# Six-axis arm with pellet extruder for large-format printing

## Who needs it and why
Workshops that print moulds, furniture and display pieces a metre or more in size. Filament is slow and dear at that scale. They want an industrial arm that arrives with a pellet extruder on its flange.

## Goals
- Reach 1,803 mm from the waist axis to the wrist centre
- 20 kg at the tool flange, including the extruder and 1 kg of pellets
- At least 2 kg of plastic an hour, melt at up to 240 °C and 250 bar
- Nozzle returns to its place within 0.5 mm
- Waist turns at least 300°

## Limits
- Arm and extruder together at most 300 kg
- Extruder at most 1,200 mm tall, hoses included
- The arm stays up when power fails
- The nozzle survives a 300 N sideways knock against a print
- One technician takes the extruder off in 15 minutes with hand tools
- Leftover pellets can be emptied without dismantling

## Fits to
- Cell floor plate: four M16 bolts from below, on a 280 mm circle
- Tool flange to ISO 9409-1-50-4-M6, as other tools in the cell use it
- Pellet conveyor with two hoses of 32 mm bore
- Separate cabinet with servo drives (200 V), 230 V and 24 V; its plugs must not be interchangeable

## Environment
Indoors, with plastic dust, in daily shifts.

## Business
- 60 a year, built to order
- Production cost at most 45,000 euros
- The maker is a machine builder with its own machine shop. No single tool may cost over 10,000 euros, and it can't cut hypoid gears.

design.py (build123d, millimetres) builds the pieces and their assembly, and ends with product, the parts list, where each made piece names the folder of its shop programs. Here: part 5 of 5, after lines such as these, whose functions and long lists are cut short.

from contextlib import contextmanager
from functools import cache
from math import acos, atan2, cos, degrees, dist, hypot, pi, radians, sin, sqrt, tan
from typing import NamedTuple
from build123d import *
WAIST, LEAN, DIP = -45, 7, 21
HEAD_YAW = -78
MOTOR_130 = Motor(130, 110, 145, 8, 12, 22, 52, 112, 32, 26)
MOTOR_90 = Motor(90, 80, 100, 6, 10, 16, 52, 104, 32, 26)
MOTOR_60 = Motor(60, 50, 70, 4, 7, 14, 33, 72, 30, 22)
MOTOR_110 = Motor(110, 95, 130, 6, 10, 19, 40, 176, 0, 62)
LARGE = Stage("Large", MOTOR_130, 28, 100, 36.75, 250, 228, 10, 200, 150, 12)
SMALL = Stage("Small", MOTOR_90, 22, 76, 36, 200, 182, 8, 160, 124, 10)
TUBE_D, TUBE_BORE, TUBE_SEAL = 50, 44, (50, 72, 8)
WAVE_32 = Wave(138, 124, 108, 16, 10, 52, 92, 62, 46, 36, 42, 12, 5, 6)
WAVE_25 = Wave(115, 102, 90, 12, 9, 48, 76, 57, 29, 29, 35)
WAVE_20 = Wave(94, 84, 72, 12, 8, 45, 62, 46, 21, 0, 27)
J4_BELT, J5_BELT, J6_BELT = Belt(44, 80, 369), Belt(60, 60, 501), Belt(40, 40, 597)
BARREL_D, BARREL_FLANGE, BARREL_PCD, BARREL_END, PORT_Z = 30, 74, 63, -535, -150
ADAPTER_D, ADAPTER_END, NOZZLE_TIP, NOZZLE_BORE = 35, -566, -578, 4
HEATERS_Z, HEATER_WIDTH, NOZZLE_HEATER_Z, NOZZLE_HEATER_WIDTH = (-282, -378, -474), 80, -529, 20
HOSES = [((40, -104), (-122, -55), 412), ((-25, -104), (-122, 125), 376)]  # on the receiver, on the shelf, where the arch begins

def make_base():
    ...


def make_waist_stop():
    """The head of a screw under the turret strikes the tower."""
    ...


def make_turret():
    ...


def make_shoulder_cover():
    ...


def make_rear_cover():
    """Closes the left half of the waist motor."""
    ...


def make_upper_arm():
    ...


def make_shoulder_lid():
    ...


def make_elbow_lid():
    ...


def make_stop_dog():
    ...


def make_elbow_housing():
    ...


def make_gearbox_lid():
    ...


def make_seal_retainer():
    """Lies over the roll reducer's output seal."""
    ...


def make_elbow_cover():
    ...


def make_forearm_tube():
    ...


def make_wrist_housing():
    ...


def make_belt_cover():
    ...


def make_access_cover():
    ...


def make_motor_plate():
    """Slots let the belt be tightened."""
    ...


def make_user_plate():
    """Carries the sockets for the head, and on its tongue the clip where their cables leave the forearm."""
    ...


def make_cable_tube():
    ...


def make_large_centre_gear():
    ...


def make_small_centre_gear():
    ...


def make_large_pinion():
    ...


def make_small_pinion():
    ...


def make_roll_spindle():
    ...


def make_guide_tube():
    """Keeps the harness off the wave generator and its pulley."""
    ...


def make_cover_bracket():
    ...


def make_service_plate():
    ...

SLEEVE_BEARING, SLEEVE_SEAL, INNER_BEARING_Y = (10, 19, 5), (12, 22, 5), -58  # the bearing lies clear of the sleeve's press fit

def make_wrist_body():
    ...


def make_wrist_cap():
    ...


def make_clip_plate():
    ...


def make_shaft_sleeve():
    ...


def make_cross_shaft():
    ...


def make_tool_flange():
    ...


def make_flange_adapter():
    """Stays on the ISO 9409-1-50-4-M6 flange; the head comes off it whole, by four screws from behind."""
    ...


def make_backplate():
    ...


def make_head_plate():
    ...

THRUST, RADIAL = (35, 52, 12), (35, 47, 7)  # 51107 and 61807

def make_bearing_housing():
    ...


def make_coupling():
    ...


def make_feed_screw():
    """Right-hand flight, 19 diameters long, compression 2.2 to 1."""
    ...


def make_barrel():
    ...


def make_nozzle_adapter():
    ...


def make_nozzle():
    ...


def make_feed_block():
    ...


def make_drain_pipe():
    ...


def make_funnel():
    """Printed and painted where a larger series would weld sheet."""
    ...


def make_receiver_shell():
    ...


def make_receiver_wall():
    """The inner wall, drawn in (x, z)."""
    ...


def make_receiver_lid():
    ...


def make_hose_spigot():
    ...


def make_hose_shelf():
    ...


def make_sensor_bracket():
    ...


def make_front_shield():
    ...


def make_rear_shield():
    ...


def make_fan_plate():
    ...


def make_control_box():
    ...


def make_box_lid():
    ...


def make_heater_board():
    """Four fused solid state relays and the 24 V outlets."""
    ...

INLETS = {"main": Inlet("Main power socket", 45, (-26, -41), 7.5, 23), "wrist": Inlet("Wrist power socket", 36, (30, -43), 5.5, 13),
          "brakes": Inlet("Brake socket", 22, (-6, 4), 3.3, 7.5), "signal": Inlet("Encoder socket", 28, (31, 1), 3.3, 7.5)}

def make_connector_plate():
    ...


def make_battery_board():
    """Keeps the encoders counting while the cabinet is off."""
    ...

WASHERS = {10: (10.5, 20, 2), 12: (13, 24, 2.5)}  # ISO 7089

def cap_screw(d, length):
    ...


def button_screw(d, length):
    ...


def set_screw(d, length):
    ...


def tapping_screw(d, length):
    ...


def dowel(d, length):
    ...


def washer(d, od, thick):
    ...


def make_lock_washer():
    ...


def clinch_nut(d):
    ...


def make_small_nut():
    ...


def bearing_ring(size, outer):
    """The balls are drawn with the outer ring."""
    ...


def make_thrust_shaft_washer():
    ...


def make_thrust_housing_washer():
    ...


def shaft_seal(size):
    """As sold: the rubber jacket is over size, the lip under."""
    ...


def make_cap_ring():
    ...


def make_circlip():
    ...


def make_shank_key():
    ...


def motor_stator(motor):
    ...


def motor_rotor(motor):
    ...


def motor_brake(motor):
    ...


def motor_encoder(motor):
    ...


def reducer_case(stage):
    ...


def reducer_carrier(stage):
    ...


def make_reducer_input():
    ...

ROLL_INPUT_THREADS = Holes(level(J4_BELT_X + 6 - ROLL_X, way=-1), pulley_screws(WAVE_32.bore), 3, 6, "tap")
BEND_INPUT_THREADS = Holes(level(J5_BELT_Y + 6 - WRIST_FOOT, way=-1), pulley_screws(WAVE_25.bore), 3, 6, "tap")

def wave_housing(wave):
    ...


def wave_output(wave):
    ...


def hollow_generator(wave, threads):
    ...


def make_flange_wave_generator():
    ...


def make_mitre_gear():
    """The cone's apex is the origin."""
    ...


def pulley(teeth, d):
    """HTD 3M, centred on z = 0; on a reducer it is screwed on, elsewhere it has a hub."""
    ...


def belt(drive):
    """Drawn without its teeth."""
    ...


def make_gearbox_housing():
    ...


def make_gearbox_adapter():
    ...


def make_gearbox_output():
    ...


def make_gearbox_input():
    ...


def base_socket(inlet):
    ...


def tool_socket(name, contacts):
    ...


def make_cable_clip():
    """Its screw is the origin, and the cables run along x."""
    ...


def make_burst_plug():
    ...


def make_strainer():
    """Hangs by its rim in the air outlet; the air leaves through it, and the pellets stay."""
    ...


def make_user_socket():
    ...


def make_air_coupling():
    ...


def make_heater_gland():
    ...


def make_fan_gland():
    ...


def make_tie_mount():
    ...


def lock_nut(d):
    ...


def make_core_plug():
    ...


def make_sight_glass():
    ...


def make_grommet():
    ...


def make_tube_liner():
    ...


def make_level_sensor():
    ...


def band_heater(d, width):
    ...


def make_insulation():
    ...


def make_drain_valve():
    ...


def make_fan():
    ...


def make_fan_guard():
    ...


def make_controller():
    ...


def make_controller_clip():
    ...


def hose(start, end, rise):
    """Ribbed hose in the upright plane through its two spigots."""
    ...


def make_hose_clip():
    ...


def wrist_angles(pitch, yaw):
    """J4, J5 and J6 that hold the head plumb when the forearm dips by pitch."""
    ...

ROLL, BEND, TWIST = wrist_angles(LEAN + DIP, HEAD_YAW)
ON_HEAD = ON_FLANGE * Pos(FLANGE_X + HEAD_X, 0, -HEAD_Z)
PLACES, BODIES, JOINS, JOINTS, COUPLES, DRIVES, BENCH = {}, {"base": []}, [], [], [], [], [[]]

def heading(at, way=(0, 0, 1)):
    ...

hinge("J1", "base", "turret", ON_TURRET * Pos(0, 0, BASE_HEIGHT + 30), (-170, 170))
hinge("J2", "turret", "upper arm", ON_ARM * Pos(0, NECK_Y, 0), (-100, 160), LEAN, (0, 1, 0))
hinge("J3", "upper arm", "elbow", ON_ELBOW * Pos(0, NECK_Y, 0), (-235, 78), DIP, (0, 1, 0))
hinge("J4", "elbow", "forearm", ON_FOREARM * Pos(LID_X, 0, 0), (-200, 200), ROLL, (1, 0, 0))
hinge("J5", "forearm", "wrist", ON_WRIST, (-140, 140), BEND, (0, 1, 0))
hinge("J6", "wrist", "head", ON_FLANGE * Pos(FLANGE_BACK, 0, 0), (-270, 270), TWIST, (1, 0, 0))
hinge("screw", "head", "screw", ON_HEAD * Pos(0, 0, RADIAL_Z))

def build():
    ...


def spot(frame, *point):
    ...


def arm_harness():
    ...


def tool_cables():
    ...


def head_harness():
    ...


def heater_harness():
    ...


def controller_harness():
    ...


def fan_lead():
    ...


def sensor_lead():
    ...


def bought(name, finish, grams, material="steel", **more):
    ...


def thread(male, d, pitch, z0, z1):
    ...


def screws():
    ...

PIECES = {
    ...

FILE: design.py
    "Air coupling": bought("bulkhead push-in fitting 8, M14", "steel", 25, "brass", threads=[thread(True, 14, 1.5, 0, -11)]),
    "Heater gland": bought("cable gland M20", "black plastic", 12, "PA6", threads=[thread(True, 20, 1.5, 0, -8.5)]),
    "Fan gland": bought("cable gland M12", "black plastic", 4, "PA6", threads=[thread(True, 12, 1.5, 0, -8.5)]),
    "Tie mount": bought("self-adhesive cable tie mount 19 x 19", "black plastic", 1, "PA6"),
    "Cable clip": bought("rubber-lined P-clip 14", "black rubber", 9, "stainless steel"),
    "Lock nut M12": bought("panel lock nut M12 x 1.5", "steel", 3, "brass", threads=[thread(False, 12, 1.5, 0, 4)]),
    "Lock nut M14": bought("panel lock nut M14 x 1.5", "steel", 4, "brass", threads=[thread(False, 14, 1.5, 0, 4)]),
    "Lock nut M16": bought("panel lock nut M16 x 1.5", "steel", 5, "brass", threads=[thread(False, 16, 1.5, 0, 4)]),
    "Lock nut M20": bought("panel lock nut M20 x 1.5", "steel", 6, "brass", threads=[thread(False, 20, 1.5, 0, 4)]),
    "Lock nut M22": bought("panel lock nut M22 x 1.5", "steel", 7, "brass", threads=[thread(False, 22, 1.5, 0, 4)]),
    "Lock nut M28": bought("panel lock nut M28 x 1.5", "steel", 9, "brass", threads=[thread(False, 28, 1.5, 0, 4)]),
    "Lock nut M36": bought("panel lock nut M36 x 1.5", "steel", 12, "brass", threads=[thread(False, 36, 1.5, 0, 4)]),
    "Lock nut M45": bought("panel lock nut M45 x 1.5", "steel", 16, "brass", threads=[thread(False, 45, 1.5, 0, 4)]),
    "Grommet": bought("rubber grommet 14 for a 22 hole", "black rubber", 3, "rubber"),
    "Tube liner": bought("ribbed plastic cable bushing with flange, 32 x 44 x 60", "white plastic", 48, "PA6"),
    "Core plug": bought("push-in hole plug 44", "black rubber", 7, "rubber"),
    "Earth lock washer": bought("toothed lock washer DIN 6797 A 4.3, for the earth lug", "zinc steel", 0.1, "spring steel"),
    "Washer M12": {"bought": "ISO7089 M12"},
    "Washer M10": {"bought": "ISO7089 M10"},
    "Nut M3": {"bought": "ISO4032 M3"},
    "Grease screw": {"bought": "ISO4026 M6x8"},
    "Grease plug": {"bought": "ISO4762 M8x10"},
    "Earth screw": {"bought": "ISO7380 M4x6"},
    "Tie post": {"bought": "ISO2338 8x120"},
    "Short tie post": {"bought": "ISO2338 8x50"},
    "Dowel pin": {"bought": "ISO2338 6x20"},
    "Long dowel pin": {"bought": "ISO2338 6x28"},
    "Small dowel pin": {"bought": "ISO2338 4x12"},
    "Clinch nut M3": {"bought": "CLINCH M3"},
    "Clinch nut M4": {"bought": "CLINCH M4"},
    "Clinch nut M5": {"bought": "CLINCH M5"},
    "Board standoff": {"bought": "STANDOFF M3x8"},
    "Tapping screw": {"bought": "TAPPING 2.9x9.5"},
    "Cover tapping screw": {"bought": "TAPPING 4.8x13"},
    "Set screw M4x6": {"bought": "ISO4026 M4x6"},
    "Set screw M5x6": {"bought": "ISO4026 M5x6"},
}


def plumb(waist, lean, dip, yaw, screw):
    wrist = [a - b for a, b in zip(wrist_angles(lean + dip, yaw), (ROLL, BEND, TWIST))]
    return {f"J{k + 1}": round(angle, 1) for k, angle in enumerate((waist, lean - LEAN, dip - DIP, *wrist))} | {"screw": screw}


SHOW = [{"move": plumb(-20, 16, 18, -35, 0), "seconds": 0.7}, {"move": plumb(-60, 35, 11.6, 0, 0), "seconds": 1},
        {"move": plumb(112, 35, 11.6, 0, 1800), "seconds": 2, "steady": True}, {"move": plumb(112, 35, 11.3, 0, 1980), "seconds": 0.2},
        {"move": plumb(-60, 35, 11.3, 0, 3780), "seconds": 2, "steady": True}, {"move": plumb(-20, 16, 18, -35, 3780), "seconds": 0.8},
        {"move": plumb(0, LEAN, DIP, HEAD_YAW, 3780), "seconds": 0.7}]


def copies(name, piece):
    return [at * piece for at in PLACES[name]]


if __name__ == "__main__":
    build()

    assembly = Compound(children=[
        *copies("Base", make_base()),  # Base
        *copies("Waist stop", make_waist_stop()),  # Waist stop
        *copies("Connector plate", make_connector_plate()),  # Connector plate
        *copies("Battery board", make_battery_board()),  # Battery board
        *copies("Turret", make_turret()),  # Turret
        *copies("Shoulder cover", make_shoulder_cover()),  # Shoulder cover
        *copies("Rear cover", make_rear_cover()),  # Rear cover
        *copies("Cable tube", make_cable_tube()),  # Cable tube
        *copies("Large centre gear", make_large_centre_gear()),  # Large centre gear
        *copies("Small centre gear", make_small_centre_gear()),  # Small centre gear
        *copies("Large pinion", make_large_pinion()),  # Large pinion
        *copies("Small pinion", make_small_pinion()),  # Small pinion
        *copies("Upper arm", make_upper_arm()),  # Upper arm
        *copies("Shoulder lid", make_shoulder_lid()),  # Shoulder lid
        *copies("Elbow lid", make_elbow_lid()),  # Elbow lid
        *copies("Stop dog", make_stop_dog()),  # Stop dog
        *copies("Elbow housing", make_elbow_housing()),  # Elbow housing
        *copies("Gearbox lid", make_gearbox_lid()),  # Gearbox lid
        *copies("Seal retainer", make_seal_retainer()),  # Seal retainer
        *copies("Elbow cover", make_elbow_cover()),  # Elbow cover
        *copies("Cover bracket", make_cover_bracket()),  # Cover bracket
        *copies("Service plate", make_service_plate()),  # Service plate
        *copies("Roll spindle", make_roll_spindle()),  # Roll spindle
        *copies("Guide tube", make_guide_tube()),  # Guide tube
        *copies("Forearm tube", make_forearm_tube()),  # Forearm tube
        *copies("Wrist housing", make_wrist_housing()),  # Wrist housing
        *copies("Belt cover", make_belt_cover()),  # Belt cover
        *copies("Access cover", make_access_cover()),  # Access cover
        *copies("Motor plate", make_motor_plate()),  # Motor plate
        *copies("User plate", make_user_plate()),  # User plate
        *copies("Wrist body", make_wrist_body()),  # Wrist body
        *copies("Wrist cap", make_wrist_cap()),  # Wrist cap
        *copies("Clip plate", make_clip_plate()),  # Clip plate
        *copies("Shaft sleeve", make_shaft_sleeve()),  # Shaft sleeve
        *copies("Cross shaft", make_cross_shaft()),  # Cross shaft
        *copies("Tool flange", make_tool_flange()),  # Tool flange
        *copies("Flange adapter", make_flange_adapter()),  # Flange adapter
        *copies("Backplate", make_backplate()),  # Backplate
        *copies("Head plate", make_head_plate()),  # Head plate
        *copies("Bearing housing", make_bearing_housing()),  # Bearing housing
        *copies("Coupling", make_coupling()),  # Coupling
        *copies("Feed screw", make_feed_screw()),  # Feed screw
        *copies("Barrel", make_barrel()),  # Barrel
        *copies("Nozzle adapter", make_nozzle_adapter()),  # Nozzle adapter
        *copies("Nozzle", make_nozzle()),  # Nozzle
        *copies("Feed block", make_feed_block()),  # Feed block
        *copies("Drain pipe", make_drain_pipe()),  # Drain pipe
        *copies("Funnel", make_funnel()),  # Funnel
        *copies("Receiver shell", make_receiver_shell()),  # Receiver shell
        *copies("Receiver wall", make_receiver_wall()),  # Receiver wall
        *copies("Receiver lid", make_receiver_lid()),  # Receiver lid
        *copies("Hose spigot", make_hose_spigot()),  # Hose spigot
        *copies("Hose shelf", make_hose_shelf()),  # Hose shelf
        *copies("Sensor bracket", make_sensor_bracket()),  # Sensor bracket
        *copies("Front shield", make_front_shield()),  # Front shield
        *copies("Rear shield", make_rear_shield()),  # Rear shield
        *copies("Fan plate", make_fan_plate()),  # Fan plate
        *copies("Control box", make_control_box()),  # Control box
        *copies("Box lid", make_box_lid()),  # Box lid
        *copies("Heater board", make_heater_board()),  # Heater board
        *copies("Large motor stator", motor_stator(MOTOR_130)),  # Large motor stator
        *copies("Large motor rotor", motor_rotor(MOTOR_130)),  # Large motor rotor
        *copies("Large motor brake", motor_brake(MOTOR_130)),  # Large motor brake
        *copies("Large motor encoder", motor_encoder(MOTOR_130)),  # Large motor encoder
        *copies("Small motor stator", motor_stator(MOTOR_90)),  # Small motor stator
        *copies("Small motor rotor", motor_rotor(MOTOR_90)),  # Small motor rotor
        *copies("Small motor brake", motor_brake(MOTOR_90)),  # Small motor brake
        *copies("Small motor encoder", motor_encoder(MOTOR_90)),  # Small motor encoder
        *copies("Wrist motor stator", motor_stator(MOTOR_60)),  # Wrist motor stator
        *copies("Wrist motor rotor", motor_rotor(MOTOR_60)),  # Wrist motor rotor
        *copies("Wrist motor brake", motor_brake(MOTOR_60)),  # Wrist motor brake
        *copies("Wrist motor encoder", motor_encoder(MOTOR_60)),  # Wrist motor encoder
        *copies("Screw motor stator", motor_stator(MOTOR_110)),  # Screw motor stator
        *copies("Screw motor rotor", motor_rotor(MOTOR_110)),  # Screw motor rotor
        *copies("Screw motor encoder", motor_encoder(MOTOR_110)),  # Screw motor encoder
        *copies("Large reducer case", reducer_case(LARGE)),  # Large reducer case
        *copies("Large reducer carrier", reducer_carrier(LARGE)),  # Large reducer carrier
        *copies("Large reducer input", make_reducer_input()),  # Large reducer input
        *copies("Small reducer case", reducer_case(SMALL)),  # Small reducer case
        *copies("Small reducer carrier", reducer_carrier(SMALL)),  # Small reducer carrier
        *copies("Small reducer input", make_reducer_input()),  # Small reducer input
        *copies("Roll reducer housing", wave_housing(WAVE_32)),  # Roll reducer housing
        *copies("Roll reducer output", wave_output(WAVE_32)),  # Roll reducer output
        *copies("Roll wave generator", hollow_generator(WAVE_32, ROLL_INPUT_THREADS)),  # Roll wave generator
        *copies("Bend reducer housing", wave_housing(WAVE_25)),  # Bend reducer housing
        *copies("Bend reducer output", wave_output(WAVE_25)),  # Bend reducer output
        *copies("Bend wave generator", hollow_generator(WAVE_25, BEND_INPUT_THREADS)),  # Bend wave generator
        *copies("Flange reducer housing", wave_housing(WAVE_20)),  # Flange reducer housing
        *copies("Flange reducer output", wave_output(WAVE_20)),  # Flange reducer output
        *copies("Flange wave generator", make_flange_wave_generator()),  # Flange wave generator
        *copies("Mitre gear", make_mitre_gear()),  # Mitre gear
        *copies("Roll input pulley", pulley(J4_BELT.driven, WAVE_32.bore)),  # Roll input pulley
        *copies("Roll motor pulley", pulley(J4_BELT.driver, MOTOR_60.shaft)),  # Roll motor pulley
        *copies("Bend input pulley", pulley(J5_BELT.driven, WAVE_25.bore)),  # Bend input pulley
        *copies("Bend motor pulley", pulley(J5_BELT.driver, MOTOR_60.shaft)),  # Bend motor pulley
        *copies("Flange motor pulley", pulley(J6_BELT.driver, MOTOR_60.shaft)),  # Flange motor pulley
        *copies("Cross shaft pulley", pulley(J6_BELT.driven, SLEEVE_BEARING[0])),  # Cross shaft pulley
        *copies("Roll belt", belt(J4_BELT)),  # Roll belt
        *copies("Bend belt", belt(J5_BELT)),  # Bend belt
        *copies("Flange belt", belt(J6_BELT)),  # Flange belt
        *copies("Cross shaft bearing outer ring", bearing_ring(SLEEVE_BEARING, outer=True)),  # Cross shaft bearing outer ring
        *copies("Cross shaft bearing inner ring", bearing_ring(SLEEVE_BEARING, outer=False)),  # Cross shaft bearing inner ring
        *copies("Screw bearing outer ring", bearing_ring(RADIAL, outer=True)),  # Screw bearing outer ring
        *copies("Screw bearing inner ring", bearing_ring(RADIAL, outer=False)),  # Screw bearing inner ring
        *copies("Thrust bearing shaft washer", make_thrust_shaft_washer()),  # Thrust bearing shaft washer
        *copies("Thrust bearing housing washer", make_thrust_housing_washer()),  # Thrust bearing housing washer
        *copies("Tube seal", shaft_seal(TUBE_SEAL)),  # Tube seal
        *copies("Cross shaft seal", shaft_seal(SLEEVE_SEAL)),  # Cross shaft seal
        *copies("Cap O-ring", make_cap_ring()),  # Cap O-ring
        *copies("Gearbox housing", make_gearbox_housing()),  # Gearbox housing
        *copies("Gearbox adapter", make_gearbox_adapter()),  # Gearbox adapter
        *copies("Gearbox output", make_gearbox_output()),  # Gearbox output
        *copies("Gearbox input", make_gearbox_input()),  # Gearbox input
        *copies("Shank key", make_shank_key()),  # Shank key
        *copies("Circlip", make_circlip()),  # Circlip
        *copies("Band heater", band_heater(BARREL_D, HEATER_WIDTH)),  # Band heater
        *copies("Nozzle heater", band_heater(ADAPTER_D, NOZZLE_HEATER_WIDTH)),  # Nozzle heater
        *copies("Burst plug", make_burst_plug()),  # Burst plug
        *copies("Insulation jacket", make_insulation()),  # Insulation jacket
        *copies("Drain valve", make_drain_valve()),  # Drain valve
        *copies("Sight glass", make_sight_glass()),  # Sight glass
        *copies("Vent filter", make_sight_glass()),  # Vent filter
        *copies("Air strainer", make_strainer()),  # Air strainer
        *copies("Level sensor", make_level_sensor()),  # Level sensor
        *copies("Pellet hose", hose(*HOSES[0])),  # Pellet hose
        *copies("Air hose", hose(*HOSES[1])),  # Air hose
        *copies("Hose clip", make_hose_clip()),  # Hose clip
        *copies("Fan", make_fan()),  # Fan
        *copies("Fan guard", make_fan_guard()),  # Fan guard
        *copies("Temperature controller", make_controller()),  # Temperature controller
        *copies("Controller clip", make_controller_clip()),  # Controller clip
        *copies("Main power socket", base_socket(INLETS["main"])),  # Main power socket
        *copies("Wrist power socket", base_socket(INLETS["wrist"])),  # Wrist power socket
        *copies("Brake socket", base_socket(INLETS["brakes"])),  # Brake socket
        *copies("Encoder socket", base_socket(INLETS["signal"])),  # Encoder socket
        *copies("Forearm power socket", tool_socket("power", 7)),  # Forearm power socket
        *copies("Head power socket", tool_socket("power", 7)),  # Head power socket
        *copies("Forearm signal socket", tool_socket("signal", 8)),  # Forearm signal socket
        *copies("Head signal socket", tool_socket("signal", 8)),  # Head signal socket
        *copies("User socket", make_user_socket()),  # User socket
        *copies("Air coupling", make_air_coupling()),  # Air coupling
        *copies("Heater gland", make_heater_gland()),  # Heater gland
        *copies("Fan gland", make_fan_gland()),  # Fan gland
        *copies("Tie mount", make_tie_mount()),  # Tie mount
        *copies("Cable clip", make_cable_clip()),  # Cable clip
        *copies("Lock nut M12", lock_nut(12)),  # Lock nut M12
        *copies("Lock nut M14", lock_nut(14)),  # Lock nut M14
        *copies("Lock nut M16", lock_nut(16)),  # Lock nut M16
        *copies("Lock nut M20", lock_nut(20)),  # Lock nut M20
        *copies("Lock nut M22", lock_nut(22)),  # Lock nut M22
        *copies("Lock nut M28", lock_nut(28)),  # Lock nut M28
        *copies("Lock nut M36", lock_nut(36)),  # Lock nut M36
        *copies("Lock nut M45", lock_nut(45)),  # Lock nut M45
        *copies("Grommet", make_grommet()),  # Grommet
        *copies("Tube liner", make_tube_liner()),  # Tube liner
        *copies("Core plug", make_core_plug()),  # Core plug
        *copies("Earth lock washer", make_lock_washer()),  # Earth lock washer
        *copies("Washer M12", washer(*WASHERS[12])),  # Washer M12
        *copies("Washer M10", washer(*WASHERS[10])),  # Washer M10
        *copies("Nut M3", make_small_nut()),  # Nut M3
        *copies("Grease screw", set_screw(6, 8)),  # Grease screw
        *copies("Grease plug", cap_screw(8, 10)),  # Grease plug
        *copies("Earth screw", button_screw(4, 6)),  # Earth screw
        *copies("Tie post", dowel(8, 120)),  # Tie post
        *copies("Short tie post", dowel(8, 50)),  # Short tie post
        *copies("Dowel pin", dowel(6, 20)),  # Dowel pin
        *copies("Long dowel pin", dowel(6, 28)),  # Long dowel pin
        *copies("Small dowel pin", dowel(4, 12)),  # Small dowel pin
        *copies("Clinch nut M3", clinch_nut(3)),  # Clinch nut M3
        *copies("Clinch nut M4", clinch_nut(4)),  # Clinch nut M4
        *copies("Clinch nut M5", clinch_nut(5)),  # Clinch nut M5
        *copies("Board standoff", washer(3, 4.2, 8)),  # Board standoff
        *copies("Tapping screw", tapping_screw(2.9, 9.5)),  # Tapping screw
        *copies("Cover tapping screw", tapping_screw(4.8, 13)),  # Cover tapping screw
        *copies("Set screw M4x6", set_screw(4, 6)),  # Set screw M4x6
        *copies("Set screw M5x6", set_screw(5, 6)),  # Set screw M5x6
        *copies("Button screw M3x6", button_screw(3, 6)),  # Button screw M3x6
        *copies("Button screw M3x8", button_screw(3, 8)),  # Button screw M3x8
        *copies("Button screw M3x12", button_screw(3, 12)),  # Button screw M3x12
        *copies("Button screw M4x6", button_screw(4, 6)),  # Button screw M4x6
        *copies("Button screw M4x10", button_screw(4, 10)),  # Button screw M4x10
        *copies("Button screw M4x30", button_screw(4, 30)),  # Button screw M4x30
        *copies("Button screw M5x10", button_screw(5, 10)),  # Button screw M5x10
        *copies("Button screw M5x12", button_screw(5, 12)),  # Button screw M5x12
        *copies("Cap screw M3x6", cap_screw(3, 6)),  # Cap screw M3x6
        *copies("Cap screw M3x16", cap_screw(3, 16)),  # Cap screw M3x16
        *copies("Cap screw M4x12", cap_screw(4, 12)),  # Cap screw M4x12
        *copies("Cap screw M4x16", cap_screw(4, 16)),  # Cap screw M4x16
        *copies("Cap screw M4x20", cap_screw(4, 20)),  # Cap screw M4x20
        *copies("Cap screw M5x16", cap_screw(5, 16)),  # Cap screw M5x16
        *copies("Cap screw M5x20", cap_screw(5, 20)),  # Cap screw M5x20
        *copies("Cap screw M6x10", cap_screw(6, 10)),  # Cap screw M6x10
        *copies("Cap screw M6x16", cap_screw(6, 16)),  # Cap screw M6x16
        *copies("Cap screw M6x18", cap_screw(6, 18)),  # Cap screw M6x18
        *copies("Cap screw M6x20", cap_screw(6, 20)),  # Cap screw M6x20
        *copies("Cap screw M6x25", cap_screw(6, 25)),  # Cap screw M6x25
        *copies("Cap screw M6x30", cap_screw(6, 30)),  # Cap screw M6x30
        *copies("Cap screw M6x60", cap_screw(6, 60)),  # Cap screw M6x60
        *copies("Cap screw M8x25", cap_screw(8, 25)),  # Cap screw M8x25
        *copies("Cap screw M8x30", cap_screw(8, 30)),  # Cap screw M8x30
        *copies("Cap screw M8x70", cap_screw(8, 70)),  # Cap screw M8x70
        *copies("Cap screw M10x35", cap_screw(10, 35)),  # Cap screw M10x35
        *copies("Cap screw M10x70", cap_screw(10, 70)),  # Cap screw M10x70
        *copies("Cap screw M12x25", cap_screw(12, 25)),  # Cap screw M12x25
        *copies("Cap screw M12x40", cap_screw(12, 40)),  # Cap screw M12x40
    ])
    product = {
        "name": "Six-axis industrial arm with pellet extruder",
        "yearly": 60,  # printing cells are built to order
        "pieces": PIECES | screws(),
        "bodies": BODIES, "joins": JOINS, "joints": JOINTS, "couples": COUPLES, "drives": DRIVES,
        "tools": [{"on": "Nozzle-1", "at": list((ON_HEAD * Pos(0, 0, NOZZLE_TIP)).position), "payload_kg": 1}],
        "harnesses": [arm_harness(), tool_cables(), head_harness(), heater_harness(), controller_harness(), fan_lead(), sensor_lead()],
        "order": BENCH[0],
        "show": SHOW,
        "stands": False, "mounted": ["Base-1"],
        "spec": {"grams": 269000,
                 "volts": 230, "hot": {f"Band heater-{n + 1}": 240 for n in range(len(HEATERS_Z))} | {"Nozzle heater-1": 240},
                 "loads": [{"on": "Nozzle-1", "newtons": 300, "way": heading(ON_HEAD, (1, 0, 0))}, {"in": "Barrel-1", "bar": 250}],  # a knock on the print; the melt
                 "flows": [{"of": "plastic melt", "in": spot(ON_HEAD, 0, -14, PORT_Z), "out": spot(ON_HEAD, 0, 0, NOZZLE_TIP + 2), "bore": 1}]},
    }
